We build robot and machine axes and need our own AC servo motor to drive them. It is a 750 W motor with a keyed shaft and an absolute encoder; no holding brake or gearbox is wanted.

1. Output: 2.4 N m at 3000 rpm continuously, 7.2 N m for short peaks, 4500 rpm at most.
2. Mounting: 80 mm square flange, 70 h7 pilot 3 mm high, four M6 cap screws on a 90 mm circle, put in from the motor's side.
3. Shaft end: 19 h6, tip 40 mm from the mounting face, for hubs up to 35 mm long. Key 6 x 6 x 25 to DIN 6885, starting 5 mm from the tip; M5 thread in the end.
4. Shaft loads: 392 N radial at the tip together with 147 N thrust either way. Bearings should last 20,000 hours at 3000 rpm.
5. The axes start and stop often: rotor inertia no more than 0.8 kg cm2.
6. Position: 8192 steps a turn, known at power-up, with whole turns counted while the supply is off.
7. It runs on our amplifier: 200 V class, three-phase, 5.1 A continuous, 18 A peak. For the encoder this gives 5 V, a 3.6 V backup and one RS-485 pair. It also trips on overload and stops the motor.
8. Two leads, at least 200 mm long, leaving on one side. Power and earth end in M4 rings, the encoder in our nine-way plug.
9. Surroundings: air up to 40 °C, storage down to -15 °C, IP44. Winding rise within class B (80 K) at rated load on a painted plate 250 x 250 x 6 mm.
10. Room: 165 mm behind the mounting face and 95 mm square; the lead outlets may reach 65 mm from the axis. Mass up to 3.5 kg.
11. 20,000 a year, at a middle price: it must compete, but a failure stops a machine.
12. We and our suppliers cast, forge, extrude, machine, grind, press, weld, mould plastics and rubber, wind coils and assemble electronics. Standard parts are bought.

**Design reasoning**

**A housing that lets four M6 screws past**

The flange fixes more than it seems to. The M6 heads are 10 mm across on a 90 mm circle, so they reach in to 40 mm from the axis. A round housing inside them could be about 78 mm in diameter. Around a 73 mm core that leaves a 2.5 mm wall and nowhere to run tie screws. I therefore make the section a cross: a barrel with flat sides, a lobe above and below, and a channel in each corner through which the M6 screws are fitted and driven. The tie screws go into the barrel's shoulders, at 35 and 20 mm from the axis.

For the frame I weigh a die casting against an extrusion. Over 82 mm of length, one degree of draft costs 1.4 mm a side, out of a wall of 3.5 mm. The extrusion has no draft, and its four screw holes come closed, so the hoop round the core stays whole. It is 6061-T6, sawn, bored and notched. The two end brackets have pockets, bosses and steps, which suit die-cast A380 at 20,000 a year. They carry 0.5 mm of stock where they are turned.

Four M4 x 100 screws clamp the brackets. At 2.5 N m each pulls about 2.5 / (0.2 x 0.004) = 3.1 kN. Friction at 40 mm radius then holds 4 x 3.1 kN x 0.15 x 0.04 m = 75 N m, against a peak of 7.2. A 2 mm dowel at each joint only clocks the pieces.

**Torque from a light rotor**

Inertia limits the rotor's diameter. Two neodymium rings, 32 mm outside, 26 mm bore and 59.5 mm long together, have about 0.26 kg cm2. The 25.8 mm yoke under them has 0.20. The rest of the shaft and the bearings' inner rings bring it to about 0.7. A 40 mm rotor would need only 38 mm of length for the same torque, but magnets and yoke grow by 1.25⁴ x 0.64 = 1.56, which takes the total to about 0.95 and over the limit.

The stator has twelve teeth and the rotor eight poles. Cogging repeats every 360/24 = 15 degrees, so I magnetise one ring 7.5 degrees ahead of the other to cancel most of it. The air gap is 0.5 mm over a 0.3 mm aramid band.

Each tooth carries 38 turns of 0.9 mm wire. Winding a closed core with a needle would need a lane of some 3 mm in each slot, and would cost each coil about a layer of wire. Twelve loose teeth would wind well but must be jigged round again. I choose a middle way: 170 stamped sheets whose teeth hang together on hinges 0.55 mm thick. The stack opens flat for winding, closes on a mandrel and is welded at its one cut. Moulded formers and polyester film insulate it.

I estimate 0.53 N m per ampere cold and 0.48 hot. At 4500 rpm the windings generate 0.53 x 471 / √3 = 144 V between lines, inside the 200 V class. At 5.1 A and 0.59 ohm a phase, copper loss is 3 x 5.1² x 0.59 = 46 W cold, or about 63 W hot. Epoxy fills the slots and covers both coil ends, which carries heat to the frame and anchors the power wires.

The core is shrunk into the frame with at most 0.07 mm of interference, once 73.07 mm is toleranced as the core's upper limit. An 80 K rise takes back 11e-6 x 73 x 80 = 0.064 mm, and tolerances can take the rest, so I don't rely on the shrink to hold the torque hot; retaining compound, a key on the core and the resin do. More interference isn't free. The frame's highest stress is an estimated 222 MPa at -15 °C, against a proof stress of 240.

The rings are brittle and barely grow with heat, while the yoke grows by about 0.03 mm. They sit on a 0.1 mm line of elastic silicone, not a hard glue.

**Belt pull at the tip**

The bearing centres are 93.2 mm apart and the tip is 52.8 mm ahead of the front one. 392 N at the tip puts 392 x 146 / 93.2 = 614 N on the front bearing and 222 N on the rear. With thrust and a 70 N preload the front bearing sees an equivalent load of about 760 N. A 6204, rated about 12.7 kN, gives (12.7/0.76)³ million turns, or some 26,000 hours at 3000 rpm. The slimmer 6004 would give under 13,000, so it loses.

The front bearing locates the shaft, close to the load. A circlip and a shoulder hold its inner ring, and a screwed steel plate its outer ring. The rear 6203 floats under a wave washer, and an O-ring in the bracket's bore keeps the ring from creeping. In the C45 shaft, bending at the circlip groove is 392 x 45.8 / 673 = 27 MPa. A notch factor of 4 makes that about 107 MPa, against a bending fatigue limit of some 250 for C45.

**Reading the angle beside a hot winding**

A housed encoder about 40 mm long with a 15 mm coupling would end near 172 mm, past the limit. I build the encoder into the motor's rear: a glass disc on a brass hub, an LED below it in a moulded carrier, and a receiver on a round board above. Tracks of 256, 255 and 240 lines give the absolute angle, and dividing each of the 256 lines by 32 gives 8192 steps. A magnet on the hub is to let the board count turns on the backup supply.

One step is 0.013 mm at the track's 16.5 mm radius. Fits can't centre the disc that well, so it has 0.4 mm of play on the hub, is centred within 0.005 mm under a camera while the shaft turns, and is then glued. Heights come from shoulders, without gauges. The optical gap is 1.2 mm, and tolerances, end play and cold may use 0.95 of it.

The rear bracket may reach about 102 °C and the board 91 at full load. The LED, the receiver and the wires are rated 125 °C, but the small plugs only 105.

**Leads and closing up**

The power wires pass a nitrile bush, squeezed between two mouldings in a T-slot in the frame. The slot begins 2.6 mm behind the core, so it doesn't cut the shrunk hoop. The earth wire ends on a bare seat in the frame. The encoder cable leaves through a split clamp on the rear cover, where a crimped hexagonal collar takes pull and twist and a grommet seals. The cover and the lead mouldings are flame-retardant PBT-GF30. A V-ring seals the shaft and a flat gasket the cover.

The wound stator goes into the warm frame, is wired, tested and potted. The rotor is built up with the front bracket and slid in. Only then is the rear bearing pressed on, because its 40 mm ring can't pass the 33.6 mm stator bore. Rear bracket, encoder and cover follow. Four screws free the cover, and the encoder cable has a loop inside so that it can stay plugged in. A potted stator can't be rewound, so a burnt winding means a new motor; whether you accept that is still to be asked.

**Against the brief**

- Output: to be tested. I estimate 2.42 N m rated and 7.3 peak when hot, with drag and, at 18 A, the teeth's saturation taken off, so the margin is thin. If it falls short, core and magnets must grow longer. The generated voltage leaves room for 4500 rpm, which is to be tested under load.
- Flange, pilot and screws: met; 80 mm square, 70 h7 x 3, 6.6 mm holes on 90 mm. The 10 mm heads go in from the channels' open side, because the rear lip is about 0.1 mm too tight for them to pass lengthwise.
- Shaft end: met; 19 h6 runs for 36 mm, then the V-ring's seat begins. Key 5 mm from the tip, M5 thread 20 deep.
- Shaft loads: met, 107 MPa at the groove against 250. Bearing life: fatigue life met at about 26,000 hours; grease life at these temperatures is to be tested.
- Inertia: met, about 0.7 kg cm2.
- Position: the tracks give 8192 steps. The turn sensor, controller and line driver aren't in the model yet and have to be placed; the turn magnet needs a grade for 120 °C, as plain neodymium stops at 80. Accuracy is to be tested, as is the 0.25 mm left in the optical gap.
- Amplifier: supplies and data pair matched in the wiring plan. The winding has no heat sensor and relies on the amplifier's trip.
- Leads: met, about 260 mm.
- Winding rise: estimated 72 K against 80, to be tested, with the plugs' temperature.
- Storage at -15 °C: to be tested, since the frame's margin is small. The core's diameter has no tolerance yet; that comes first.
- IP44: to be tested. The frame's two end joints and the bearing plate's screw heads seat metal to metal, so I would look there first; leaks there would call for sealant. The cover gasket, lead bush and bearing O-ring must be HNBR, not nitrile, which is usually rated to 100 °C, since the rear bracket beside them may reach 102.
- Room: met; 148.5 mm long, 82.4 wide, 81.2 high, outlet at 58 mm.
- Mass: met, about 3.0 kg.
- Price: not costed; quotes are needed before release.

design.py (build123d, millimetres) builds the pieces and their assembly, and ends with product, the parts list, where each made piece names the folder of its shop programs. Its other words: bodies: what moves as one, the first standing still; joins: how the copies of a body hold; joints: a tree, each at 0 in the pose drawn; flexible: thin and springy; cables: drawn only; order: each copy with the way it comes from, and how far; show: about six seconds of the product at work; stands: false if it is held, hung or bolted down; mounted: what a wall, door or bench holds; part_of: the larger machine; in_place: wound, tied or threaded where it sits; yearly: how many are made in a year; spec: the ratings, loads, sizes and flows of such a product; drives: what moves each axis; tools: tool points with their payload; tolerances: datums, sizes and fits that matter, by piece. Part 1 of 2:

FILE: design.py
"""AC servo motor, 750 W, 2.4 N m, 3000 rpm, 80 mm flange, with keyed shaft and absolute encoder.

Every piece is drawn with the motor's axis as its z, pointing to the rear, and the leads toward -x.
Stations (names that end in _Z) are measured from the mounting face.
"""

import functools
import math

from build123d import *


# ---- Outside ----
FLANGE, FLANGE_T, FLANGE_R = 80, 8, 8
MOUNT_PCD, MOUNT_HOLE = 90, 6.6  # for M6 cap screws
PILOT_D, PILOT_H = 70, 3  # 70 h7
FRAME_Z, REAR_Z, LIP_Z, GASKET_Z, COVER_Z = 20, 102, 108, 111, 111.8
# Sections: half width, height of the ledge at the side and at the middle, crown, brow, half width at the brow and at FLANK_Y
BODY_SECTION = (40, 25, 27.6, 40, 38.8, 22, 30)
COVER_SECTION = (41.2, 25.8, 28.6, 40.6, 39.9, 22.4, 30.6)
FLANK_Y, CHANNEL_R, EDGE_R = 20, 4.5, 1
AXIS_HEIGHT = COVER_SECTION[3]
DOME_Z, DOME_R, LOBE_Z, SEAT_Z = 148.5, 250, 146.2, 143.2  # crowned rear face, ends of the lobes, screw seats
COVER_SCREW_AT, SEAT_D, SCREW_COLLAR, BLEND_R = (19.2, 35), 9.6, (3.2, 7, 1.5), 0.7
COVER_WALL = 2.2
CLAMP_OUT, CLAMP_IN, CLAMP_W, CLAMP_R = 48.7, 36.4, 24, 2
BOSS_Z, CABLE_Z, CLAMP_Z, CLAMP_GAP = 130.5, 138.3, 145, 0.4
GROMMET, GROMMET_GROOVE = (6.5, 9.6, 2), (10.8, 1.6)  # bore, outside, thickness; diameter, width
CLAMP_SCREW_AT, CLAMP_SINK_D, CLAMP_SINK = (-43, 7.4), 5.2, 1.9
CLAMP_SCREW_L, CABLE_WAY_D = 10, 7.1
CABLE_COLLAR, COLLAR_PLAY = (6.1, 9.2, 5), 0.2  # bore, flats, length; crimped 10% into the jacket, it takes pull, push and twist
CABLE_D, SLEEVE_D, WIRE_D, WIRE_PITCH = 6.8, 7, 2.4, 3.4
HOLDER_Z, HOLDER_SPLIT_Z, HOLDER_OUT, HOLDER_W = 84.5, 97.5, 44.4, 30
BUSH_HEAD_Z, BUSH_OUT, BUSH_HEAD = 96.7, 58, (8.8, 20, 10)
WIRE_Z = HOLDER_SPLIT_Z
BUSH_NECK = (15.2, 5)
BUSH_WINDOW, BUSH_HOLE = (14.6, 4.2), 2.1  # the holder squeezes the neck, and the neck the wires

# ---- Draft, in degrees, and machining stock ----
DRAFT, CAST_DRAFT, CORE_DRAFT, STOCK, CAST_FILLET = 1, 1.7, 3, 0.5, 0.8

# ---- Frame and brackets ----
CORE_SEAT, FRONT_SEAT, SPIGOT_H, SPIGOT_PLAY, SPIGOT_BORE = 73, 72, 2.5, 0.06, 68
TIE_AT, TIE_HOLE, TIE_LENGTH, TIE_TAP = (35, 20), 4.6, 100, 10.5
CLOCK_AT, CLOCK_PIN, CLOCK_GLUE, CLOCK_HOLE = (-13, 36.6), (2, 8), 0.02, (2.2, 5)  # a dowel clocks each bracket to the frame
LOBE_CORE_AT, FACE_CORE_AT, FACE_CORE_DEPTH, TIP_CORE_DEPTH = (18.2, 34.7), (34.6, 19.5), 5, 3
NOTCH_Z, NOTCH_PLAY, NOTCH_W, NOTCH_LIP, T_SLOT_W, T_SLOT_R = 91.3, 0.2, 19, 38.3, 26, 1.5
RECESS_D, RECESS_Z, SEAL_PAD_D, SEAL_Z, WALL_Z, SEAL_HOLE = 63, 2.5, 34, 2.2, 4, 21
FRONT_BEARING, FRONT_BEARING_Z, FRONT_BOSS_D, FRONT_ABUT_D = (20, 47, 14), 5.8, 53.6, 41  # 6204
REAR_BEARING, REAR_BEARING_Z, REAR_BOSS_D = (17, 40, 12), 100, 47  # 6203
WEB, RIB, SPOKE, POCKET_R = 3, 2.4, 6.4, 1.8
PLATE_D, PLATE_BORE, PLATE_T, PLATE_PCD, PLATE_NIP, PLATE_SINK = 64, 42, 3, 55, 0.25, 0.7
PLATE_ANGLES = (90, 210, 330)
PLATFORM_D, PLATFORM_Z, COLLAR_D, COLLAR_H, REAR_HOLE, SPOKE_Z = 70, 116.5, 20, 1.5, 12.5, 104
O_RING, O_RING_GROOVE = (39.5, 1.5), (42.5, 2)  # bore, cord; diameter, width; squeezed 17%, it keeps the floating ring from creeping
EARTH_AT, EARTH_SEAT_Z, EARTH_SEAT_W, EARTH_TAP, LUG_TURN = (-18.8, -34.7), 95.45, 6.4, 7, 80
LUG_REACH, TERMINAL_REACH, TERMINAL_T, BARREL_D, BARREL_L = 5, 7, 0.75, 3.3, 4.8
WAVE_WASHER = (39.6, 33.2, 0.5, 1.9)  # outside, inside, sheet, working height; free 3.55 high
GASKET_T = 1  # squeezed to 0.8
LEAD_IN, M3_CLEAR, RELIEF = 0.5, 3.4, (2, 0.25)

# ---- Stator: 12 tooth coils, four in series to a phase, in star ----
# Each coil has 38 turns of 0.9 wire in layers of 12, 11, 9 and 6: 0.59 ohm a phase, 0.53 N m an ampere cold and 0.48 hot
TEETH, SHEETS, SHEET_T, CORE_Z = 12, 170, 0.35, 29.2
CORE_D, CORE_BORE = CORE_SEAT + 0.07, 33.6  # shrunk in with retaining compound
TOOTH_W, SHOE_X, SLOT_X, SLOT_GAP, SHOE_TIP, SLOT_R = 5.2, 18.7, 31, 2, 17.6, 0.5
HINGE_T, HINGE_HOLE, SEAM_DEPTH, SLIT_W = 0.55, 1.5, 1.2, 0.04  # the slits are sheared and have no width
PEG_R, PEG_D, PEG_HOLE, WELD_R, WELD_DEPTH = 33.6, 1.4, 1.5, 1.5, 0.5
CORE_KEY_ANGLE, CORE_KEY, CORE_KEYWAY = 75, (2.8, 1), (3.2, 1.4)  # width, height; it clocks the core, and resin fills its play
LINER_T, LINER_GAP = 0.25, 0.3
FORMER_T, FORMER_H, FORMER_X, FORMER_W, CHEEK_T = 1, 5.1, (17.3, 35), 15, 1.2
PIN_AT, PIN_D, PIN_L, PIN_GRIP, PIN_BLOCK, PIN_DEPTH = (33.2, 1.9), 1, 6, 0.01, (7.2, 3.4), 2.5  # the block's width and height
COIL_X, COIL_GAP, COIL_BUILD, END_BUILD, COIL_WIRE, WRAP_H = (19, 30.6), 0.5, 3.6, 3.9, 0.96, 1.5  # the wire over its enamel
RING_BOARD_D, RING_BOARD_BORE, RING_BOARD_FLAT, RING_BOARD_T, PIN_HOLE, LEAD_HOLE = 70, 37, 34.3, 1.2, 1.4, 1.4
PHASE_PADS = {"V": (22.4, 149), "W": (21.6, 175.5), "U": (21.6, 202.5)}  # radius and angle
PHASE_TURN_X, EARTH_TURN_X, WIRE_BEND, STRAND_D, STRIPPED = -25.5, -29, 7.5, 1, 3
POTTING_BORE, POTTING_SKIN, POTTING_Z = CORE_BORE + 0.2, 0.3, 99.3
POTTING_RIM_Z = REAR_Z - SPIGOT_H - 0.6  # formed by the mandrel's centring ring, which keeps the rear spigot's seat free of resin
CORE_L = SHEETS * SHEET_T
LINER_L = CORE_L + 2 * FORMER_T  # through both formers
CORE_END_Z = CORE_Z + CORE_L
RING_BOARD_Z = CORE_END_Z + FORMER_H
PITCH = 360 / TEETH
TOOTH_ANGLES = [PITCH / 2 + k * PITCH for k in range(TEETH)]
WELD_ANGLES = [a for a in TOOTH_ANGLES if a != CORE_KEY_ANGLE]  # one seam behind each tooth but the one with the key

# ---- Rotor: two ring magnets, magnetised on the shaft with 8 poles, one 7.5 degrees ahead of the other ----
SHAFT_D, SHAFT_OUT, END_THREAD, END_TAP = 19, 40, 5, 20  # 19 h6, 40 long
KEY, KEY_FROM_TIP, KEYWAY_W, KEYWAY_DEPTH = (25, 6, 6), 5, 5.98, 3.5  # DIN 6885 A in a P9 keyway
V_RING_W, V_RING_D, SEAL_SEAT_D = 5.5, 28, 19.9
CLIP_T, GROOVE_D, GROOVE_W = 1.2, 19, 1.3  # DIN 471
MAGNET_BORE, MAGNET_GLUE = 26, 0.1  # an elastic bond line, which lets the yoke grow and shrink inside the brittle rings
SEAT_GRIP, YOKE_D, REAR_SHOULDER_D, NECK_D = 0.01, MAGNET_BORE - 2 * MAGNET_GLUE, 22, 12
HUB_BORE, STUB_Z, SHAFT_END_Z, FLAT_DEPTH, FLAT_L = 8, 118.8, 124.5, 0.5, 5
STUB_D = HUB_BORE - 0.02
MAGNET_T, MAGNET_STOP, GLUE, BAND_T = 3, (27.6, 2.5), 0.03, 0.3  # the stop's diameter and length

# ---- Encoder ----
CARRIER_D, CARRIER_FLOOR, CARRIER_WALL, POST_D, KEY_WINDOW = 58, 2, 1.6, 6.6, 7
POST_R, POST_ANGLES, POST_TAP = 25.5, (0, 130, 230), 6.5  # uneven, so that it fits one way only
DOWEL_R, DOWEL_ANGLES, DOWEL_D = 26.3, (55, 305), 2
CARRIER_PEG_R, CARRIER_PEG_ANGLE, CARRIER_PEG, CARRIER_PEG_HOLE = 27, 280, (2, 2.94, 2.5), (3, 3.5)  # clocks the carrier; narrow along the radius
BOARD_Z, BOARD_T, BOARD_D, BOARD_FLAT, BOARD_HOLE = 129.4, 1.6, 58, 25, 3.2
TRACK_R, LED_D, LED_H, LED_Z, LED_WIRE_D = 16.5, 4.7, 5, 119.8, 0.8
# The receiver's cells need no mask. Its gap is fixed by shoulders, and outlasts 0.55 of tolerances and 0.4 of end play and cold
RECEIVER, OPTICAL_GAP = (5, 5, 0.9), 1.2
DISC_D, DISC_BORE, DISC_T, DISC_PLAY = 40, 13, 1, 0.4  # the play lets the tracks be centred
HUB_Z, HUB_D, HUB_FLANGE_D, HUB_FLANGE_T, SET_SCREW_Z = STUB_Z, 15, 20, 1.5, 121.5
TURN_MAGNET = (10, 2)
# Header, plug, how far it goes in, and its key's width
ENCODER_JOINT, HEADER_X = ((6, 15.9, 5.5), (6.85, 13.8, 4.5), 4.5, 3), -24.2  # JST PH, 6 ways
LED_JOINT, LED_HEADER_Y = ((4.05, 5.75, 4.25), (5.7, 3.75, 2.7), 3, 2), -27  # JST GH, 2 ways
DISC_Z = BOARD_Z - RECEIVER[2] - OPTICAL_GAP - DISC_T

FILM, RATING_PLATE, RATING_PLATE_Z = 0.1, (24, 29.5), 21.7
APPROVAL_LABEL, WARNING_LABEL = (-4.2, 8.4, 38.5), (-32.2, -16.2, 19)  # from x, to x, height
TAG = (56, 44, 0.3)

UP = (Align.CENTER, Align.CENTER, Align.MIN)
DOWN = (Align.CENTER, Align.CENTER, Align.MAX)


def lean(depth, angle=DRAFT):
    return depth * math.tan(math.radians(angle))


def polar(radius, angle):
    return radius * math.cos(math.radians(angle)), radius * math.sin(math.radians(angle))


def corners(x, y):
    return [(x, y), (-x, y), (-x, -y), (x, -y)]


def half_section(points):
    """A closed outline of (radius, z) points, to revolve."""
    with BuildSketch(Plane.XZ) as sketch:
        Polygon(*points, align=None)
    return sketch.sketch


def barrel(side, ledge, hump, z):
    """Flat sides, arched top and bottom."""
    with BuildSketch(Plane.XY.offset(z)) as sketch:
        with BuildLine():
            for k in (1, -1):
                ThreePointArc((k * side, k * ledge), (0, k * hump), (-k * side, k * ledge))
                Line((-k * side, k * ledge), (-k * side, -k * ledge))
        make_face()
    return sketch.sketch


def cross(section, z=0, inset=0, edge=EDGE_R):
    """The housing's outline at z: a wide barrel and two lobes, with a channel in each corner."""
    side, ledge, hump, crown, brow, half, foot = section
    slope = (foot - half) / (brow - FLANK_Y)
    shift = inset * math.hypot(1, slope)
    side, ledge, hump, crown, brow = (v - inset for v in (side, ledge, hump, crown, brow))
    half, foot = half - shift + slope * inset, foot - shift
    with BuildSketch(Plane.XY.offset(z)) as sketch:
        with BuildLine():
            for k in (1, -1):
                ThreePointArc((k * half, k * brow), (0, k * crown), (-k * half, k * brow))
                Polyline((-k * half, k * brow), (-k * foot, k * FLANK_Y), (-k * foot, -k * FLANK_Y), (-k * half, -k * brow))
        make_face()
        add(barrel(side, ledge, hump, 0))
        fillet([v for v in sketch.vertices() if half + 1 < abs(v.X) < side - 1], CHANNEL_R + inset)
        fillet([v for v in sketch.vertices() if abs(v.X) > side - 0.01 or abs(v.Y) > brow - 0.01], edge)
    return sketch.sketch


def pockets(mouth, floor, inner, outer, spokes):
    """The cored pockets of a ring between its spokes, each (angle, width)."""
    with BuildPart() as cores:
        with BuildSketch(Plane.XY.offset(mouth)) as sketch:
            Circle(outer / 2)
            Circle(inner / 2, mode=Mode.SUBTRACT)
            for angle, width in spokes:
                Rectangle(outer, width, rotation=angle, align=(Align.MIN, Align.CENTER), mode=Mode.SUBTRACT)
            fillet(sketch.vertices(), POCKET_R)
        extrude(amount=floor - mouth, taper=CORE_DRAFT)
        fillet(cores.edges().filter_by_position(Axis.Z, floor - 0.01, floor + 0.01), CAST_FILLET)
    return cores.part


def blind_hole(at, z, way, d, depth, drill, deep):
    """From z, up (1) or down (-1): d wide to depth, then as drilled to deep, and the drill's point."""
    steps = [(0, 0), (d / 2, 0), (d / 2, depth), (drill / 2, depth), (drill / 2, deep), (0, deep + lean(drill / 2, 31))]
    with BuildPart() as hole:
        revolve(half_section([(r, z + way * s) for r, s in dict.fromkeys(steps)]), Axis.Z)
    return Pos(*at) * hole.part


def drilled(at, z, way, d, depth):
    return blind_hole(at, z, way, d, depth, d, depth)


def tapped(at, z, way, d, pitch, depth):
    return blind_hole(at, z, way, d, depth, d - pitch, depth + 3 * pitch)


CLOCK_SEAT = (CLOCK_PIN[0] + CLOCK_GLUE, CLOCK_PIN[1] / 2 + 0.3, CLOCK_PIN[0] - 0.2, CLOCK_PIN[1] / 2 + 1.2)  # reamed, then as drilled


# ---------------------------------------------------------------- Housing

FRONT_BOSS_Z = FRONT_BEARING_Z + FRONT_BEARING[2] - PLATE_NIP
WASHER_SEAT_Z = REAR_BEARING_Z + REAR_BEARING[2] + WAVE_WASHER[3]
O_RING_Z = REAR_BEARING_Z + REAR_BEARING[2] / 2


@functools.cache
def front_casting():
    """The front bracket as it leaves the die, which parts at the back of the flange."""
    face, back, boss = -STOCK, FRAME_Z + STOCK, FRONT_BOSS_Z + STOCK
    nose, tail = -PILOT_H - STOCK, FRAME_Z + SPIGOT_H + STOCK
    seat, hole, abut = FRONT_BEARING[1] / 2 - STOCK, SEAL_HOLE / 2 - STOCK, FRONT_ABUT_D / 2 - STOCK
    with BuildPart() as casting:
        with BuildSketch(Plane.XY.offset(FLANGE_T)):
            RectangleRounded(FLANGE, FLANGE, FLANGE_R)
        extrude(amount=face - FLANGE_T, taper=CAST_DRAFT)
        loft([cross(BODY_SECTION, FLANGE_T, 0.06), cross(BODY_SECTION, back, 0.06 + lean(back - FLANGE_T, 1.4))], ruled=True)
        revolve(half_section([(0, nose), (PILOT_D / 2 + 0.4, nose), (PILOT_D / 2 + 0.6, face), (0, face)]), Axis.Z)
        revolve(half_section([(0, back), (FRONT_SEAT / 2 + 0.6, back), (FRONT_SEAT / 2 + 0.4, tail), (0, tail)]), Axis.Z)
        # Recess with the V-ring's pad, bearing pocket, and the room for the bearing plate
        revolve(half_section([
            (0, nose), (RECESS_D / 2 + 0.5, nose), (RECESS_D / 2, RECESS_Z - 0.9), (RECESS_D / 2 - 0.9, RECESS_Z), (SEAL_PAD_D / 2 + 0.4, RECESS_Z),
            (SEAL_PAD_D / 2, SEAL_Z - STOCK), (hole - 0.3, SEAL_Z - STOCK), (hole, WALL_Z + STOCK), (abut - 0.2, WALL_Z + STOCK),
            (abut, FRONT_BEARING_Z + STOCK), (seat - 0.35, FRONT_BEARING_Z + STOCK), (seat + 0.25, boss), (SPIGOT_BORE / 2, boss),
            (SPIGOT_BORE / 2 + 0.3, tail), (0, tail)]), Axis.Z, mode=Mode.SUBTRACT)
        spokes = [(a, M3_CLEAR + 2) for a in PLATE_ANGLES] + [(a + 60, RIB) for a in PLATE_ANGLES]
        add(pockets(boss, RECESS_Z + WEB, FRONT_BOSS_D, SPIGOT_BORE - 0.4, spokes), mode=Mode.SUBTRACT)
        with Locations(*[(*polar(PLATE_PCD / 2, a), RECESS_Z) for a in PLATE_ANGLES]):  # seats for the plate's screws
            Cone(3.2, 3.05, PLATE_SINK, align=UP, mode=Mode.SUBTRACT)
        # Cored mounting holes, and core-outs in the lobes
        with PolarLocations(MOUNT_PCD / 2, 4, 45), Locations((0, 0, face)):
            Cone(MOUNT_HOLE / 2 - 0.2, MOUNT_HOLE / 2 - 0.75, FLANGE_T - face, align=UP, mode=Mode.SUBTRACT)
        with Locations(*[(x, y, back) for x, y in corners(*LOBE_CORE_AT)]):
            Cone(1.6, 2.3, back - RECESS_Z - WEB, align=DOWN, mode=Mode.SUBTRACT)
        with Locations(*[(x, y, back) for x, y in corners(*TIE_AT)]):  # leads for the tap drill
            Cone(1.1, 1.55, TIE_TAP - 1, align=DOWN, mode=Mode.SUBTRACT)
        with Locations(*[(x, y, face) for x, y in corners(*FACE_CORE_AT)]):  # core-outs under them, from the mounting face
            Cone(2.5, 2, FACE_CORE_DEPTH - face, align=UP, mode=Mode.SUBTRACT)
    return casting.part


def front_cuts():
    """What the lathe leaves of the front bracket, as (radius, z) from outside in: front face, V-ring's pad, back face, bearing bore."""
    c, far, pilot, spigot, seat = LEAD_IN, FLANGE * 0.7, PILOT_D / 2, (FRONT_SEAT - SPIGOT_PLAY) / 2, FRONT_BEARING[1] / 2
    tail = FRAME_Z + SPIGOT_H
    return {
        "pilot": [(far, 0), (pilot, 0), (pilot, c - PILOT_H), (pilot - c, -PILOT_H), (RECESS_D / 2 - 1, -PILOT_H)],
        "pad": [(SEAL_PAD_D / 2 + 2, SEAL_Z), (SEAL_HOLE / 2 - 2, SEAL_Z)],
        "spigot": [(far, FRAME_Z), (spigot, FRAME_Z), (spigot, tail - c), (spigot - c, tail), (SPIGOT_BORE / 2 - 1, tail)],
        "bore": [(SPIGOT_BORE / 2 + 0.4, tail + 1), (SPIGOT_BORE / 2 + 0.4, FRONT_BOSS_Z), (seat + c, FRONT_BOSS_Z), (seat, FRONT_BOSS_Z - c), (seat, FRONT_BEARING_Z),
                 (FRONT_ABUT_D / 2, FRONT_BEARING_Z), (FRONT_ABUT_D / 2, WALL_Z), (SEAL_HOLE / 2, WALL_Z), (SEAL_HOLE / 2, 0)],
    }


def cleared(line, z):
    """The outline between a turned line and the plane at z."""
    return half_section([*line, (line[-1][0], z), (line[0][0], z)])


def bored(line):
    """The outline between a bored line and the axis."""
    return half_section([*line, (0, line[-1][1]), (0, line[0][1])])


def make_front_bracket():
    cuts = front_cuts()
    with BuildPart() as bracket:
        add(front_casting())
        revolve(cleared(cuts["pilot"], -2 * PILOT_H), Axis.Z, mode=Mode.SUBTRACT)
        revolve(cleared(cuts["pad"], 0), Axis.Z, mode=Mode.SUBTRACT)
        revolve(cleared(cuts["spigot"], FRAME_Z + 2 * SPIGOT_H), Axis.Z, mode=Mode.SUBTRACT)
        revolve(bored(cuts["bore"]), Axis.Z, mode=Mode.SUBTRACT)
        with PolarLocations(MOUNT_PCD / 2, 4, 45):
            Cylinder(MOUNT_HOLE / 2, FLANGE_T, align=UP, mode=Mode.SUBTRACT)
        with Locations(*[polar(PLATE_PCD / 2, a) for a in PLATE_ANGLES]):
            Cylinder(M3_CLEAR / 2, FRAME_Z, align=UP, mode=Mode.SUBTRACT)
        add([tapped(at, FRAME_Z, -1, 4, 0.7, TIE_TAP) for at in corners(*TIE_AT)], mode=Mode.SUBTRACT)
        add(blind_hole(CLOCK_AT, FRAME_Z, -1, *CLOCK_SEAT), mode=Mode.SUBTRACT)
    return bracket.part


FRAME_L = REAR_Z - FRAME_Z


def frame_section():
    """The extruded section: the bore with stock on it, the core's keyway, and four closed holes for the tie screws, which leave the hoop whole."""
    with BuildSketch() as sketch:
        add(cross(BODY_SECTION))
        Circle(FRONT_SEAT / 2 - STOCK, mode=Mode.SUBTRACT)
        RectangleRounded(CORE_SEAT / 2 + CORE_KEYWAY[1], CORE_KEYWAY[0], 0.5, rotation=CORE_KEY_ANGLE, align=(Align.MIN, Align.CENTER), mode=Mode.SUBTRACT)
        with Locations(*corners(*TIE_AT)):
            Circle(TIE_HOLE / 2, mode=Mode.SUBTRACT)
    return sketch.sketch


def frame_bore():
    c, step = LEAD_IN, CORE_Z - FRAME_Z
    return [(CORE_SEAT / 2 + c, FRAME_L), (CORE_SEAT / 2, FRAME_L - c), (CORE_SEAT / 2, step), (FRONT_SEAT / 2, step), (FRONT_SEAT / 2, c), (FRONT_SEAT / 2 + c, 0)]


def make_stator_frame():
    with BuildPart() as frame:
        extrude(frame_section(), amount=FRAME_L)
        revolve(bored(frame_bore()), Axis.Z, mode=Mode.SUBTRACT)
        with Locations((0, 0, CORE_Z - FRAME_Z)):  # relief at the core's shoulder
            Cylinder(CORE_SEAT / 2 + RELIEF[1], RELIEF[0], align=UP, mode=Mode.SUBTRACT)
        with BuildSketch(Plane.XY.offset(NOTCH_Z - FRAME_Z)):  # T-slot for the outlet holder
            with Locations((-NOTCH_LIP, 0)):
                RectangleRounded(10, T_SLOT_W, T_SLOT_R, align=(Align.MIN, Align.CENTER))
                Rectangle(8, NOTCH_W)
        extrude(amount=REAR_Z - NOTCH_Z, mode=Mode.SUBTRACT)
        with BuildSketch(Plane.XY.offset(EARTH_SEAT_Z - FRAME_Z)):  # bare seat for the earth lug, open to the bore
            with Locations(Location(EARTH_AT, LUG_TURN)):
                SlotCenterPoint((LUG_REACH / 2, 0), (0, 0), EARTH_SEAT_W)
        extrude(amount=REAR_Z - EARTH_SEAT_Z, mode=Mode.SUBTRACT)
        add(tapped(EARTH_AT, EARTH_SEAT_Z - FRAME_Z, -1, 3, 0.5, EARTH_TAP), mode=Mode.SUBTRACT)
        add([drilled(CLOCK_AT, 0, 1, *CLOCK_HOLE), drilled(CLOCK_AT, FRAME_L, -1, *CLOCK_HOLE)], mode=Mode.SUBTRACT)
    return frame.part


def rear(z):
    """A station in the rear bracket's coordinates."""
    return z - REAR_Z


@functools.cache
def rear_casting():
    """The rear bracket as it leaves the die, which parts at the front of the lip."""
    face, nose, lip, back, top = -STOCK, -SPIGOT_H - STOCK, rear(LIP_Z), rear(GASKET_Z) + STOCK, rear(PLATFORM_Z) + STOCK
    boss, seat, floor, hole = rear(REAR_BEARING_Z) - STOCK, REAR_BEARING[1] / 2 - STOCK, rear(WASHER_SEAT_Z) - STOCK, REAR_HOLE / 2 - STOCK
    with BuildPart() as casting:
        loft([cross(BODY_SECTION, face, lean(lip - face, 2)), cross(BODY_SECTION, lip)], ruled=True)
        loft([cross(COVER_SECTION, lip), cross(COVER_SECTION, back, lean(back - lip, 2.8))], ruled=True)
        revolve(half_section([(0, nose), (CORE_SEAT / 2 + 0.4, nose), (CORE_SEAT / 2 + 0.6, face), (0, face)]), Axis.Z)
        revolve(half_section([(0, back), (PLATFORM_D / 2 + 0.6, back), (PLATFORM_D / 2 + 0.35, top), (COLLAR_D / 2 + 0.6, top),
                              (COLLAR_D / 2 + 0.4, top + COLLAR_H), (0, top + COLLAR_H)]), Axis.Z)
        # Room behind the winding, bearing pocket and the shaft's hole
        revolve(half_section([
            (0, nose), (SPIGOT_BORE / 2 + 0.45, nose), (SPIGOT_BORE / 2, rear(SPOKE_Z)), (REAR_BOSS_D / 2, rear(SPOKE_Z)), (REAR_BOSS_D / 2 - 0.4, boss),
            (seat + 0.25, boss), (seat - 0.35, floor), (hole + 0.1, floor), (hole - 0.3, top + COLLAR_H), (0, top + COLLAR_H)]), Axis.Z, mode=Mode.SUBTRACT)
        spokes = [(a, SPOKE) for a in (*POST_ANGLES, CARRIER_PEG_ANGLE)] + [(65, RIB), (180, RIB)]
        add(pockets(rear(SPOKE_Z), rear(PLATFORM_Z) - WEB, REAR_BOSS_D + 0.4, SPIGOT_BORE - 0.4, spokes), mode=Mode.SUBTRACT)
        with Locations(*[(x, y, face) for x, y in corners(*TIE_AT)]):
            Cone(TIE_HOLE / 2 - 0.35, TIE_HOLE / 2 - 0.9, back - face, align=UP, mode=Mode.SUBTRACT)
        with Locations(*[(x, y, face) for x, y in corners(*COVER_SCREW_AT)]):  # core-outs beyond the cover screws' tips
            Cone(2, 1.75, TIP_CORE_DEPTH - face, align=UP, mode=Mode.SUBTRACT)
    return casting.part


def rear_cuts():
    """What the lathe leaves of the rear bracket, as (radius, z) from outside in."""
    c, far, spigot, seat = LEAD_IN, FLANGE * 0.65, (CORE_SEAT - SPIGOT_PLAY) / 2, REAR_BEARING[1] / 2
    boss, floor, top = rear(REAR_BEARING_Z), rear(WASHER_SEAT_Z), rear(PLATFORM_Z)
    return {
        "spigot": [(far, 0), (spigot, 0), (spigot, c - SPIGOT_H), (spigot - c, -SPIGOT_H), (SPIGOT_BORE / 2 - 1, -SPIGOT_H)],
        "bore": [(REAR_BOSS_D / 2 + 1, boss - 2), (REAR_BOSS_D / 2 + 1, boss), (seat + c, boss), (seat, boss + c), (seat, floor),
                 (WAVE_WASHER[1] / 2 - 1, floor), (WAVE_WASHER[1] / 2 - 1, floor + 0.4), (REAR_HOLE / 2, floor + 0.4), (REAR_HOLE / 2, top + COLLAR_H + 1)],
        "platform": [(far, rear(GASKET_Z)), (PLATFORM_D / 2, rear(GASKET_Z)), (PLATFORM_D / 2, top - c), (PLATFORM_D / 2 - c, top), (COLLAR_D / 2, top),
                     (COLLAR_D / 2, top + COLLAR_H - c), (COLLAR_D / 2 - c, top + COLLAR_H), (REAR_HOLE / 2 - 1, top + COLLAR_H)],
    }


def make_rear_bracket():
    cuts = rear_cuts()
    with BuildPart() as bracket:
        add(rear_casting())
        revolve(cleared(cuts["spigot"], -2 * SPIGOT_H), Axis.Z, mode=Mode.SUBTRACT)
        revolve(bored(cuts["bore"]), Axis.Z, mode=Mode.SUBTRACT)
        revolve(cleared(cuts["platform"], rear(PLATFORM_Z) + 3 * COLLAR_H), Axis.Z, mode=Mode.SUBTRACT)
        with Locations(*corners(*TIE_AT)):
            Cylinder(TIE_HOLE / 2, rear(GASKET_Z), align=UP, mode=Mode.SUBTRACT)
        with Locations(*corners(*COVER_SCREW_AT)):  # M3, through
            Cylinder(1.5, rear(GASKET_Z), align=UP, mode=Mode.SUBTRACT)
        add([tapped(polar(POST_R, a), rear(PLATFORM_Z), -1, 3, 0.5, POST_TAP) for a in POST_ANGLES], mode=Mode.SUBTRACT)
        add(drilled(polar(CARRIER_PEG_R, CARRIER_PEG_ANGLE), rear(PLATFORM_Z), -1, *CARRIER_PEG_HOLE), mode=Mode.SUBTRACT)
        add(blind_hole(CLOCK_AT, 0, 1, *CLOCK_SEAT), mode=Mode.SUBTRACT)
        with Locations((0, 0, rear(O_RING_Z))):
            Cylinder(O_RING_GROOVE[0] / 2, O_RING_GROOVE[1], mode=Mode.SUBTRACT)
    return bracket.part


def make_o_ring():
    bore, cord = O_RING
    with BuildPart() as ring:
        Torus((bore + cord) / 2, cord / 2)
    return ring.part


def make_bearing_plate():
    with BuildPart() as plate:
        with BuildSketch():
            Circle(PLATE_D / 2)
            Circle(PLATE_BORE / 2, mode=Mode.SUBTRACT)
            with Locations(*[polar(PLATE_PCD / 2, a) for a in PLATE_ANGLES]):  # M3
                Circle(1.5, mode=Mode.SUBTRACT)
        extrude(amount=PLATE_T)
    return plate.part


def make_cover_gasket():
    with BuildPart() as gasket:
        with BuildSketch() as sketch:
            add(cross(COVER_SECTION, inset=0.25))
            Circle(PLATFORM_D / 2 + 0.1, mode=Mode.SUBTRACT)
            with Locations(*corners(*TIE_AT)):  # round the tie screws' heads
                Circle(3.75, mode=Mode.SUBTRACT)
            for x, y in corners(*TIE_AT):
                Rectangle(math.hypot(x, y), 7.5, rotation=math.degrees(math.atan2(y, x)), align=(Align.MIN, Align.CENTER), mode=Mode.SUBTRACT)
            with Locations(*corners(*COVER_SCREW_AT)):
                Circle(1.6, mode=Mode.SUBTRACT)
        extrude(amount=GASKET_T)
    return gasket.part


def cover(z):
    """A station in the encoder cover's coordinates."""
    return z - COVER_Z


BOSS_FOOT = Plane((-CLAMP_OUT, 0, cover(BOSS_Z)), z_dir=(lean(1, 2), 0, 1))  # drafted for the slide that forms it


def cover_body(wall):
    """The cover's solid skin (wall 0), or the room inside it."""
    high, lobe = cover(DOME_Z) + 1, cover(LOBE_Z) - wall
    side, ledge, hump = COVER_SECTION[:3]
    edge, step = (COVER_WALL if wall else EDGE_R), wall + lean(high) + 0.25
    with BuildPart() as dome:
        with Locations((0, 0, cover(DOME_Z) - DOME_R)):
            Cylinder(DOME_R - wall, 3 * side, rotation=(90, 0, 0))
    with BuildPart() as pad:
        loft([barrel(side, ledge - step - lean(up, 5), hump - step - lean(up, 5), lobe - 1 + up) for up in (-3, 12)])
        add(dome.part, mode=Mode.INTERSECT)
        if not wall:
            fillet(pad.faces().sort_by(Axis.Z)[-1].edges().sort_by(SortBy.LENGTH)[-2:], BLEND_R)
    with BuildPart() as beside:  # what the crowned pad leaves free over the lobes
        with Locations((0, 0, lobe)):
            Box(2 * side - 6, 3 * side, 10, align=UP)
        add(pad.part, mode=Mode.SUBTRACT)
    with BuildPart() as body:
        loft([cross(COVER_SECTION, 0, wall, edge), cross(COVER_SECTION, high, wall + lean(high), edge)], ruled=True)
        add(dome.part, mode=Mode.INTERSECT)
        if not wall:
            fillet(body.faces().sort_by(Axis.Z)[-1].edges(), BLEND_R)
        add(beside.part, mode=Mode.SUBTRACT)
    return body.part


def screw_seats(grow):
    """The four open-cornered recesses in which the cover screws sit."""
    x, y = COVER_SCREW_AT
    with BuildPart() as seats:
        with BuildSketch(Plane.XY.offset(cover(SEAT_Z) - grow)):
            r = SEAT_D / 2 + grow
            with BuildLine():
                Polyline((x - r * 0.95 - 2.6, y + 10), (x + 16, y + 10), (x + 16, y - r - 1), (x - r * 0.95 + 1.6, y - r - 0.4), close=True)
            make_face()
            fillet(vertices().sort_by_distance((0, 0, 0))[0], r - 0.6)
        extrude(amount=8, taper=-CORE_DRAFT)
        mirror(about=Plane.YZ)
        mirror(about=Plane.XZ)
    return seats.part


@functools.cache
def cover_room():
    """The inside of the cover, less its screw tubes, locating ribs and the wall behind the clamp."""
    high, stop = cover(DOME_Z), cover(PLATFORM_Z)
    with BuildPart() as rib:  # centres the cover on the platform, and stops it there so that the gasket isn't crushed
        pilot, far = PLATFORM_D / 2 + 0.15, PLATFORM_D / 2 + 5
        with BuildSketch(Plane.XZ):
            Polygon((pilot + 0.8, 0), (far, 0), (far, high), (pilot - 2.4, high), (pilot - 1.8, stop), (pilot, stop), (pilot + 0.1, 1.2), align=None)
        extrude(amount=2, both=True)
        with BuildSketch():
            Rectangle(3 * far, 1.1)
        extrude(amount=high, taper=-0.6, mode=Mode.INTERSECT)
    with BuildPart() as room:
        add(cover_body(COVER_WALL))
        add(screw_seats(COVER_WALL - 0.4), mode=Mode.SUBTRACT)
        with Locations(*corners(*COVER_SCREW_AT)):
            Cone(3.6, 3.6 + lean(high, 0.6), high, align=UP, mode=Mode.SUBTRACT)
        with PolarLocations(0, 4, 45):
            add(rib.part, mode=Mode.SUBTRACT)
        with BuildSketch(Plane.XY.offset(cover(CABLE_Z) - COVER_WALL)):
            with Locations((COVER_WALL - CLAMP_IN, 0)):
                RectangleRounded(20, CLAMP_W + 2 * COVER_WALL, COVER_WALL, align=(Align.MAX, Align.CENTER))
        extrude(amount=15, taper=-DRAFT, mode=Mode.SUBTRACT)
        pad = GROMMET_GROOVE[0] / 2 + 1.2
        with BuildSketch(Plane.YZ.offset(COVER_WALL - CLAMP_IN - 0.4)):  # under the grommet's groove
            with Locations((0, cover(CABLE_Z))):
                Circle(pad)
        extrude(amount=-6, mode=Mode.SUBTRACT)
    return room.part


def grommet_groove():
    """Half in the cover and half in the clamp, about z = 0, against the cover's wall."""
    d, width = GROMMET_GROOVE
    with BuildPart() as groove:
        with BuildSketch():
            with Locations((-CLAMP_IN, 0)):
                Rectangle(width, 2 * d, align=(Align.MAX, Align.CENTER))
        extrude(amount=d, both=True, taper=0.6)
        Cylinder(d / 2, 3 * CLAMP_OUT, rotation=(0, 90, 0), mode=Mode.INTERSECT)
    return groove.part


def collar_pocket():
    """The cable collar's hexagon, half in the cover and half in the clamp, about z = 0."""
    _, flats, length = CABLE_COLLAR
    with BuildPart() as pocket:
        with BuildSketch(Plane.YZ.offset(CLAMP_SCREW_AT[0])):
            RegularPolygon((flats + COLLAR_PLAY) / 2, 6, major_radius=False, rotation=30)
        extrude(amount=length, both=True)
        with BuildSketch():
            with Locations((CLAMP_SCREW_AT[0], 0)):
                Rectangle(length + COLLAR_PLAY, flats + COLLAR_PLAY - 0.02)
        extrude(amount=flats, both=True, taper=0.6, mode=Mode.INTERSECT)
    return pocket.part


def make_cable_collar():
    bore, flats, length = CABLE_COLLAR
    with BuildPart() as collar:
        with BuildSketch(Plane.YZ):
            RegularPolygon(flats / 2, 6, major_radius=False, rotation=30)
            Circle(bore / 2, mode=Mode.SUBTRACT)
        extrude(amount=length / 2, both=True)
    return collar.part


def cable_way():
    """The encoder cable's way through the clamp and the cover's wall, about z = 0."""
    with BuildPart() as way:
        with BuildSketch(Plane.YZ.offset(COVER_WALL + 1.5 - CLAMP_IN)):
            Circle(CABLE_WAY_D / 2)
        extrude(amount=-30, taper=-0.6)
    return way.part


def make_encoder_cover():
    split, depth = cover(CABLE_Z), CLAMP_OUT - COVER_SECTION[0]
    with BuildPart() as boss:  # the clamp's lower half
        with BuildSketch(Plane.XY.offset(split)):
            with Locations((-CLAMP_OUT, 0)):
                RectangleRounded(depth + 5, CLAMP_W, CLAMP_R, align=(Align.MIN, Align.CENTER))
        extrude(amount=BOSS_Z - CABLE_Z - 1, taper=-DRAFT)
        add(boss.part.split(BOSS_FOOT, Keep.TOP), mode=Mode.REPLACE)
        fillet(boss.faces().sort_by(Axis.Z)[0].edges(), BLEND_R)
    with BuildPart() as shell:
        add([cover_body(0), boss.part])
        with BuildSketch(Plane.XY.offset(split)):  # recess for its upper half
            with Locations((-CLAMP_IN, 0)):
                RectangleRounded(20, CLAMP_W + 2 * CLAMP_GAP, EDGE_R, align=(Align.MAX, Align.CENTER))
        extrude(amount=12, taper=-DRAFT, mode=Mode.SUBTRACT)
        add(screw_seats(0), mode=Mode.SUBTRACT)
        lobe_ends = shell.edges().filter_by_position(Axis.Z, cover(LOBE_Z) - 0.01, cover(LOBE_Z) + 0.01).sort_by(Axis.Y)
        fillet([lobe_ends[0], lobe_ends[-1]], BLEND_R)
        add(cover_room(), mode=Mode.SUBTRACT)
        with Locations(*corners(*COVER_SCREW_AT)):
            Cone(M3_CLEAR / 2 + lean(cover(SEAT_Z), 0.6), M3_CLEAR / 2, cover(SEAT_Z), align=UP, mode=Mode.SUBTRACT)
        with Locations((0, 0, split)):
            add([cable_way(), grommet_groove(), collar_pocket()], mode=Mode.SUBTRACT)
        with Locations(*[(CLAMP_SCREW_AT[0], k * CLAMP_SCREW_AT[1], split) for k in (1, -1)]):  # for thread-forming screws 2.2
            Cone(0.84, 0.9, 6.2, align=DOWN, mode=Mode.SUBTRACT)
    return shell.part


def make_cable_clamp():
    high, screws = CLAMP_Z - CABLE_Z, [(CLAMP_SCREW_AT[0], k * CLAMP_SCREW_AT[1]) for k in (1, -1)]
    with BuildPart() as clamp:
        with BuildSketch() as sketch:
            with Locations((-CLAMP_OUT, 0)):
                Rectangle(CLAMP_OUT - CLAMP_IN - CLAMP_GAP, CLAMP_W, align=(Align.MIN, Align.CENTER))
            fillet(sketch.vertices().group_by(Axis.X)[0], CLAMP_R)
            fillet(sketch.vertices().group_by(Axis.X)[-1], EDGE_R)
        extrude(amount=high, taper=DRAFT)
        fillet(clamp.faces().sort_by(Axis.Z)[-1].edges(), 0.5)
        add([cable_way(), grommet_groove(), collar_pocket()], mode=Mode.SUBTRACT)
        with Locations(*screws):
            Cone(1.3, 1.2, high - CLAMP_SINK, align=UP, mode=Mode.SUBTRACT)
            with Locations((0, 0, high)):
                Cone(CLAMP_SINK_D / 2 - 0.1, CLAMP_SINK_D / 2, CLAMP_SINK, align=DOWN, mode=Mode.SUBTRACT)
                Cone(CLAMP_SINK_D / 2 - 0.1, CLAMP_SINK_D / 2 + 0.5, 0.6, align=DOWN, mode=Mode.SUBTRACT)
        with BuildSketch():  # core-outs
            with Locations(*[(x + k * 3.6, 1.1 * y) for x, y in screws for k in (1, -1)]):
                SlotOverall(4.2, 1.6, rotation=90)
        extrude(amount=high - CLAMP_SINK - 0.4, taper=DRAFT, mode=Mode.SUBTRACT)
    return clamp.part


# ---------------------------------------------------------------- Power outlet

SIDE = BODY_SECTION[0]
HOLDER_IN = CORE_SEAT / 2 + 0.3
BUSH_FLANGE = (1.7, 22, 7.4)
BUSH_FLANGE_X = -(SIDE + HOLDER_OUT) / 2


def holder_half(length, foot_length):
    """Half of the outlet holder, from its split face along +z."""
    with BuildPart() as half:
        with BuildSketch() as plate:
            with Locations((-SIDE, 0)):
                Rectangle(HOLDER_OUT - SIDE, HOLDER_W, align=(Align.MAX, Align.CENTER))
            fillet(plate.vertices().group_by(Axis.X)[0], 1.5)
        extrude(amount=length, taper=0.6)
        fillet(half.faces().sort_by(Axis.Z)[-1].edges().sort_by(Axis.X)[:-1], BLEND_R)
        with BuildSketch():  # T-foot
            with Locations((-HOLDER_IN, 0)):
                Rectangle(SIDE + 0.5 - HOLDER_IN, NOTCH_W - 0.2, align=(Align.MAX, Align.CENTER))
                Rectangle(NOTCH_LIP - 0.05 - HOLDER_IN, T_SLOT_W - 2 * T_SLOT_R, align=(Align.MAX, Align.CENTER))
        extrude(amount=foot_length, taper=0.6)
        with BuildSketch():  # window for the bush's neck
            with Locations((-SIDE, 0)):
                Rectangle(12, BUSH_WINDOW[0])
        extrude(amount=BUSH_WINDOW[1] / 2, taper=0.6, mode=Mode.SUBTRACT)
        with BuildSketch():  # groove for its flange, which also cores the plate out
            with Locations((BUSH_FLANGE_X, 0)):
                Rectangle(BUSH_FLANGE[0] + 0.1, HOLDER_W - 4)
        extrude(amount=length - 1.3, taper=0.6, mode=Mode.SUBTRACT)
    return half.part


def make_outlet_holder():
    return holder_half(HOLDER_SPLIT_Z - HOLDER_Z, HOLDER_SPLIT_Z - NOTCH_Z - NOTCH_PLAY)


def make_outlet_cap():
    return holder_half(REAR_Z - HOLDER_SPLIT_Z, REAR_Z - HOLDER_SPLIT_Z)


WIRE_Y = [k * WIRE_PITCH for k in (1.5, 0.5, -0.5, -1.5)]  # V, W, U, earth


def make_lead_bush():
    along, ahead = (Align.MIN, Align.CENTER, Align.CENTER), BUSH_HEAD_Z - WIRE_Z
    with BuildPart() as bush:
        with Locations((-BUSH_OUT, 0, ahead)):
            Box(*BUSH_HEAD, align=along)
            fillet(bush.edges(), 0.6)
        with Locations((-BUSH_OUT, 0, 0)):
            Box(BUSH_OUT - HOLDER_IN, *BUSH_NECK, align=along)
        with Locations((BUSH_FLANGE_X, 0, ahead)):
            Box(*BUSH_FLANGE)
        with BuildSketch(Plane.YZ):
            with Locations(*[(y, 0) for y in WIRE_Y]):
                Circle(BUSH_HOLE / 2)
        extrude(amount=-BUSH_OUT, mode=Mode.SUBTRACT)
    return bush.part


# ---------------------------------------------------------------- Stator


HINGE_R, SEAM_R = CORE_D / 2 - HINGE_T - HINGE_HOLE / 2, CORE_D / 2 - SEAM_DEPTH + HINGE_HOLE / 2
LINER_REACH = lean(SLOT_X, PITCH / 2) - LINER_GAP  # along the yoke, from the tooth's middle
LUG_END = LUG_REACH + BARREL_L - 0.8


def turned(point, angle):
    x, y = point
    c, s = polar(1, angle)
    return x * c - y * s, x * s + y * c


def slot_outline():
    """Corners of the slot that lies along +x, from its mouth round to its mouth."""
    half = [(CORE_BORE / 2 - 1, -SLOT_GAP / 2), (SHOE_TIP, -SLOT_GAP / 2), *[turned((x, TOOTH_W / 2), -PITCH / 2) for x in (SHOE_X, SLOT_X)]]
    return [*half, (SLOT_X / math.cos(math.radians(PITCH / 2)), 0), *[(x, -y) for x, y in reversed(half)]]


def slot():
    with BuildSketch() as sketch:
        Polygon(*slot_outline(), align=None)
        fillet([v for v in sketch.vertices() if v.X > SHOE_TIP + 0.1], SLOT_R)
    return sketch.sketch


def liner_section():
    """The film on one side of a tooth, from the shoe's tip to the slot's middle, where the core opens."""
    (x0, y0), (x1, y1) = slot_outline()[1:3]
    with BuildSketch() as sketch:
        add(slot())
        offset(amount=-LINER_T, mode=Mode.SUBTRACT)
        with Locations((x0, y0)):
            Rectangle(SLOT_GAP, 4 * LINER_T, rotation=math.degrees(math.atan2(y0 - y1, x0 - x1)), align=(Align.MIN, Align.CENTER), mode=Mode.SUBTRACT)
        Circle(SHOE_TIP - 0.4, mode=Mode.SUBTRACT)
        Polygon((0, 0), *[turned((x, LINER_REACH), -PITCH / 2) for x in (SLOT_X - 1, SLOT_X + 1)], (2 * SLOT_X, 0), (0, SLOT_X), align=None, mode=Mode.SUBTRACT)
    return sketch.sketch


def core_outline():
    """The core's outside, with its key and the grooves for the laser seams."""
    with BuildSketch() as sketch:
        Circle(CORE_D / 2)
        RectangleRounded(CORE_D / 2 + CORE_KEY[1], CORE_KEY[0], 0.5, rotation=CORE_KEY_ANGLE, align=(Align.MIN, Align.CENTER))
        with Locations(*[polar(CORE_D / 2 + WELD_R - WELD_DEPTH, a) for a in WELD_ANGLES]):
            Circle(WELD_R, mode=Mode.SUBTRACT)
    return sketch.sketch


def make_lamination():
    """A chain of twelve teeth on thin hinges. The stack is opened out flat to be wound, then closed and welded at its cut."""
    # Stamped closed
    with BuildPart() as sheet:
        with BuildSketch():
            add(core_outline())
            Circle(CORE_BORE / 2, mode=Mode.SUBTRACT)
            with PolarLocations(0, TEETH):
                add(slot(), mode=Mode.SUBTRACT)
            with PolarLocations(HINGE_R, TEETH - 1, PITCH, 360 - PITCH):
                Circle(HINGE_HOLE / 2, mode=Mode.SUBTRACT)
                Rectangle(HINGE_R - SLOT_X, SLIT_W, align=(Align.MAX, Align.CENTER), mode=Mode.SUBTRACT)
            with Locations((SEAM_R, 0)):  # the cut, and the groove for its seam
                Circle(HINGE_HOLE / 2, mode=Mode.SUBTRACT)
                Rectangle(SEAM_R - SLOT_X, SLIT_W, align=(Align.MAX, Align.CENTER), mode=Mode.SUBTRACT)
            with PolarLocations(PEG_R, TEETH, PITCH / 2):
                Circle(PEG_HOLE / 2, mode=Mode.SUBTRACT)
        extrude(amount=SHEET_T)
    return sheet.part


def make_slot_liner():
    with BuildPart() as liner:
        extrude(liner_section(), amount=LINER_L / 2, both=True)
    return liner.part


PINS = [(PIN_AT[0], k * PIN_AT[1]) for k in (1, -1)]  # a coil's start and finish
PIN_Z = PIN_BLOCK[1] - PIN_DEPTH


@functools.cache
def make_coil_former():
    """Lies on one end of the tooth along +x: two cheeks for the coil, a block for its pins, and a peg."""
    inner, outer = FORMER_X
    cheek = SLOT_X + 0.1
    with BuildPart() as former:
        with BuildSketch():
            with Locations((inner, 0)):
                Rectangle(outer - inner, TOOTH_W + 1.2, align=(Align.MIN, Align.CENTER))
            with Locations((SLOT_X - 1, 0)):
                Rectangle(outer - SLOT_X + 1, FORMER_W, align=(Align.MIN, Align.CENTER))
            with PolarLocations(0, 2, -PITCH / 2, 2 * PITCH):
                add(slot(), mode=Mode.SUBTRACT)
        extrude(amount=FORMER_T)
        with BuildSketch(Plane.XY.offset(FORMER_T)):
            with Locations((inner + 0.1, 0)):
                Rectangle(CHEEK_T, TOOTH_W - 0.2, align=(Align.MIN, Align.CENTER))
            with Locations((cheek, 0)):
                Rectangle(CHEEK_T, FORMER_W - 1, align=(Align.MIN, Align.CENTER))
                Rectangle(2 * CHEEK_T, PIN_BLOCK[0], align=(Align.MIN, Align.CENTER), mode=Mode.SUBTRACT)
        extrude(amount=FORMER_H - FORMER_T, taper=DRAFT)
        with BuildSketch(Plane.XY.offset(FORMER_T)):
            with Locations((cheek, 0)):
                Rectangle(outer - cheek - 0.1, PIN_BLOCK[0] + 0.4, align=(Align.MIN, Align.CENTER))
        extrude(amount=PIN_BLOCK[1] - FORMER_T, taper=DRAFT)
        with Locations(*[(*at, PIN_Z) for at in PINS]):
            Cylinder((PIN_D - PIN_GRIP) / 2, PIN_DEPTH, align=UP, mode=Mode.SUBTRACT)
        with Locations((PEG_R, 0)):
            Cylinder(PEG_D / 2, 2, align=DOWN)
    return former.part


def make_coil_pin():
    # The knurl that bites into the former is left off
    with BuildPart() as pin:
        Cylinder(PIN_D / 2, PIN_L, align=UP)
        chamfer(pin.edges().filter_by(GeomType.CIRCLE), 0.3)
    return pin.part


@functools.cache
def coil_outside():
    """A coil's outside, on the tooth along +x, with the core from z = 0; it widens with the slot until it has four layers."""
    window, ends = TOOTH_W / 2 + LINER_T, []
    full_from = (window + COIL_BUILD + COIL_GAP / 2) / lean(1, PITCH / 2)
    for x in (COIL_X[0], full_from, COIL_X[1]):
        build = min(lean(x, PITCH / 2) - COIL_GAP / 2 - window, COIL_BUILD)
        with BuildSketch(Plane.YZ.offset(x)) as end:
            with Locations((0, CORE_L / 2)):
                RectangleRounded(2 * (window + build), LINER_L + 2 * build * END_BUILD / COIL_BUILD, build)
        ends.append(end.sketch)
    with BuildPart() as outside:
        loft(ends, ruled=True)
        with Locations(*[(*at, CORE_L + PIN_BLOCK[1]) for at in PINS]):  # both ends of the wire are wrapped on their pins
            Cylinder(PIN_D / 2 + COIL_WIRE, WRAP_H, align=UP)
            Box(PIN_AT[0] - COIL_X[1] + COIL_WIRE, COIL_WIRE, COIL_WIRE, align=(Align.MAX, Align.CENTER, Align.MIN))
    return outside.part


def make_coil():
    with BuildPart() as coil:
        add(coil_outside())
        with Locations((SLOT_X / 2, 0, CORE_L / 2)):
            Box(SLOT_X, TOOTH_W + 2 * LINER_T, LINER_L, mode=Mode.SUBTRACT)
        with Locations(*[(*at, CORE_L) for at in PINS]):
            Cylinder(PIN_D / 2 + 0.02, FORMER_H, align=UP, mode=Mode.SUBTRACT)
    return coil.part

def lead_way(k):
    """Power wire k from the bush, level over the connection board: V, W and U stop short of their holes, the earth ends in its lug."""
    start = Vector(-HOLDER_IN, WIRE_Y[k])
    if k < len(PHASE_PADS):
        turn, hole = Vector(PHASE_TURN_X, WIRE_Y[k]), Vector(polar(*list(PHASE_PADS.values())[k]))
        points = [start, turn, hole - (hole - turn).normalized() * STRIPPED]
    else:
        lug, along = Vector(EARTH_AT), Vector(polar(1, LUG_TURN))
        points = [start, Vector(EARTH_TURN_X, WIRE_Y[k]), lug + along * (LUG_END + WIRE_BEND / 2), lug + along * LUG_END]
    points = [p + Vector(0, 0, WIRE_Z) for p in points]
    if abs(points[-1].Y - start.Y) < 0.1:
        return Wire([Edge.make_line(points[0], points[-1])])
    return Wire(FilletPolyline(*points, radius=WIRE_BEND).edges())


def strand_way(k):
    """A phase wire's stripped end, bent down into its hole."""
    lead = lead_way(k)
    return Edge.make_tangent_arc(lead @ 1, lead % 1, lead @ 1 + (lead % 1 - Vector(0, 0, 1)) * STRIPPED)


def potted_wires():
    """The room that the four power wires and the earth lug's barrel take in the resin."""
    ways = [(lead_way(k), WIRE_D) for k in range(len(WIRE_Y))] + [(strand_way(k), STRAND_D) for k in range(len(PHASE_PADS))]
    with BuildPart() as wires:
        for way, d in ways:
            with BuildSketch(Plane(way @ 0, z_dir=way % 0)):
                Circle(d / 2 + 0.05)
            sweep(path=way)
        with Locations(Location((*EARTH_AT, WIRE_Z), LUG_TURN)):
            Box(LUG_END + 0.05, BARREL_D + 0.1, BARREL_D + 0.1, align=(Align.MIN, Align.CENTER, Align.CENTER))
            Box(LUG_REACH - 1.5, EARTH_SEAT_W, 2 * BARREL_D, align=(Align.MIN, Align.CENTER, Align.CENTER))
    return wires.part


def make_potting():
    """Resin through the slots and over both coil ends, the board, its joints and the leads, about the core from z = 0."""
    # What runs on into the keyway, the outlet's slot and the earth seat is left off
    ends = (Location((0, 0, 0), (180, 0, 0)), FRONT_SEAT, FORMER_H + POTTING_SKIN), (Location((0, 0, CORE_L)), CORE_SEAT, POTTING_Z - CORE_END_Z)
    formers, wires = [Rot(0, 0, a) * make_coil_former() for a in TOOTH_ANGLES], potted_wires()
    with BuildPart() as resin:
        for end, d, high in ends:
            with Locations(end):
                Cylinder(d / 2, high, align=UP)
                Cylinder(FORMER_X[1] + 1, FORMER_T, align=UP, mode=Mode.SUBTRACT)
                add(formers, mode=Mode.SUBTRACT)
        with BuildSketch(Plane.XY.offset(-FORMER_T)):
            with PolarLocations(0, TEETH):
                add(slot() - liner_section() - liner_section().mirror(Plane.XZ))
        extrude(amount=LINER_L)
        Cylinder(POTTING_BORE / 2, 3 * CORE_L, mode=Mode.SUBTRACT)
        with BuildSketch(Plane.XY.offset(POTTING_RIM_Z - CORE_Z)):  # room for the rear spigot
            Circle(CORE_SEAT / 2)
            Circle(SPIGOT_BORE / 2, mode=Mode.SUBTRACT)
        extrude(amount=SPIGOT_H, mode=Mode.SUBTRACT)
        with PolarLocations(0, TEETH, PITCH / 2):
            add(coil_outside(), mode=Mode.SUBTRACT)
        with Locations(*[(*at, CORE_L + PIN_Z) for at in pin_places()]):
            Cylinder(PIN_D / 2, PIN_L, align=UP, mode=Mode.SUBTRACT)
        extrude(Pos(0, 0, CORE_L + FORMER_H) * ring_board_outline(), amount=RING_BOARD_T, mode=Mode.SUBTRACT)
        with Locations((0, 0, -CORE_Z)):
            add(wires, mode=Mode.SUBTRACT)
    return resin.part


def pin_places():
    return [turned(at, a) for a in TOOTH_ANGLES for at in PINS]


def ring_board_outline():
    with BuildSketch() as sketch:
        Circle(RING_BOARD_D / 2)
        Circle(RING_BOARD_BORE / 2, mode=Mode.SUBTRACT)
        with Locations((-RING_BOARD_FLAT, 0)):
            Rectangle(10, RING_BOARD_D, align=(Align.MAX, Align.CENTER), mode=Mode.SUBTRACT)
    return sketch.sketch


def make_connection_board():
    with BuildPart() as board:
        with BuildSketch():
            add(ring_board_outline())
            with Locations(*pin_places()):
                Circle(PIN_HOLE / 2, mode=Mode.SUBTRACT)
            with Locations(*[polar(*at) for at in PHASE_PADS.values()]):
                Circle(LEAD_HOLE / 2, mode=Mode.SUBTRACT)
        extrude(amount=RING_BOARD_T)
    return board.part


# ---------------------------------------------------------------- Rotor

V_RING_Z = SEAL_Z - V_RING_W
KEY_Z = KEY_FROM_TIP + KEY[0] / 2 - SHAFT_OUT
# Steps of the shaft from its tip: diameter, and the station where it ends
SHAFT_STEPS = [
    (SHAFT_D, V_RING_Z - 0.7), (SEAL_SEAT_D, FRONT_BEARING_Z - GROOVE_W), (GROOVE_D, FRONT_BEARING_Z),
    (FRONT_BEARING[0] + SEAT_GRIP, FRONT_BEARING_Z + FRONT_BEARING[2]), (YOKE_D, CORE_END_Z), (MAGNET_STOP[0], CORE_END_Z + MAGNET_STOP[1]),
    (REAR_SHOULDER_D, REAR_BEARING_Z), (REAR_BEARING[0] + SEAT_GRIP, REAR_BEARING_Z + REAR_BEARING[2] + 0.5), (NECK_D, STUB_Z), (STUB_D, SHAFT_END_Z)]


def shaft_outline():
    """(radius, z) from the tip to the encoder's end; every outer corner but the groove's and the magnet stop's has a lead-in."""
    points, start = [], -SHAFT_OUT
    sizes = [0, *(d for d, _ in SHAFT_STEPS), 0]
    for before, (d, end), after in zip(sizes, SHAFT_STEPS, sizes[2:]):
        first = min(LEAD_IN, (d - before) / 2) if before < d and before not in (GROOVE_D, YOKE_D) else 0
        last = LEAD_IN if after < d and after != GROOVE_D else 0
        points += [(d / 2 - first, start), (d / 2, start + first), (d / 2, end - last), (d / 2 - last, end)]
        start = end
    return [p for k, p in enumerate(points) if k == 0 or math.dist(p, points[k - 1]) > 1e-6]


def make_shaft():
    with BuildPart() as shaft:
        revolve(bored(shaft_outline()), Axis.Z)
        add(tapped((0, 0), -SHAFT_OUT, 1, END_THREAD, 0.8, END_TAP), mode=Mode.SUBTRACT)
        with BuildSketch(Plane.ZX.offset(SHAFT_D / 2 - KEYWAY_DEPTH)):
            with Locations((KEY_Z, 0)):
                SlotCenterToCenter(KEY[0] - KEY[1], KEYWAY_W)
        extrude(amount=KEY[2], mode=Mode.SUBTRACT)
        with Locations((0, STUB_D / 2 - FLAT_DEPTH, SHAFT_END_Z)):  # flat for the hub's set screw
            Box(STUB_D, STUB_D, FLAT_L, align=(Align.CENTER, Align.MIN, Align.MAX), mode=Mode.SUBTRACT)
    return shaft.part


MAGNET_L = CORE_L / 2
MAGNET_OUT = MAGNET_BORE / 2 + MAGNET_T


def arc_block(inner, outer, length, angle):
    with BuildPart() as block:
        revolve(half_section([(inner, 0), (outer, 0), (outer, length), (inner, length)]), Axis.Z, angle)
    return block.part


def make_rotor_magnet():
    with BuildPart() as ring:
        add(washer(MAGNET_BORE, 2 * MAGNET_OUT, MAGNET_L))
        chamfer(ring.edges().filter_by(GeomType.CIRCLE).group_by(SortBy.RADIUS)[0], 0.4)
    return ring.part


def make_magnet_band():
    return arc_block(MAGNET_OUT + GLUE, MAGNET_OUT + BAND_T, CORE_L, 360)


def make_balance_weight():
    return arc_block(MAGNET_STOP[0] / 2 + GLUE, MAGNET_OUT - 0.2, 2, 40)


def make_key():
    with BuildPart() as key:
        with BuildSketch():
            SlotOverall(KEY[0], KEY[1])
        extrude(amount=KEY[2])
        chamfer(key.faces().sort_by(Axis.Z)[0].edges() + key.faces().sort_by(Axis.Z)[-1].edges(), 0.3)
    return key.part


def make_v_ring():
    bore, out, lip = SEAL_SEAT_D / 2 - 0.4, V_RING_D / 2, V_RING_W + 0.2  # its bore grips and its lip presses
    with BuildPart() as ring:
        revolve(half_section([(bore, 0), (out - 1.6, 0), (out, 3), (bore + 1.3, 3.3), (out, lip - 0.7), (out - 0.2, lip), (bore, 4)]), Axis.Z)
    return ring.part


def inner_ring_d(size):
    return size[0] + 0.32 * (size[1] - size[0])


def ball_track(size, play):
    with BuildSketch(Plane.XZ) as ball:
        with Locations(((size[0] + size[1]) / 4, size[2] / 2)):
            Circle(0.145 * (size[1] - size[0]) + play)
    return ball.sketch


def bearing_inner(size):
    with BuildPart() as ring:
        Cylinder(inner_ring_d(size) / 2, size[2], align=UP)
        Cylinder(size[0] / 2, size[2], align=UP, mode=Mode.SUBTRACT)
        chamfer(ring.edges().filter_by(GeomType.CIRCLE).group_by(SortBy.RADIUS)[0], 0.6)
        revolve(ball_track(size, 0.02), Axis.Z, mode=Mode.SUBTRACT)
    return ring.part


def bearing_outer(size):
    """The outer ring with its balls, cage and shields."""
    bore, out, width = size[0] / 2, size[1] / 2, size[2]
    gap, land = inner_ring_d(size) / 2 + 0.1, out - 0.24 * (out - bore)
    side = [(gap, 0.5), (land, 0.5), (land, 0), (out - 0.6, 0), (out, 0.6)]
    with BuildPart() as ring:
        revolve(half_section([*side, *[(r, width - z) for r, z in reversed(side)]]), Axis.Z)
        revolve(ball_track(size, 0), Axis.Z)
    return ring.part
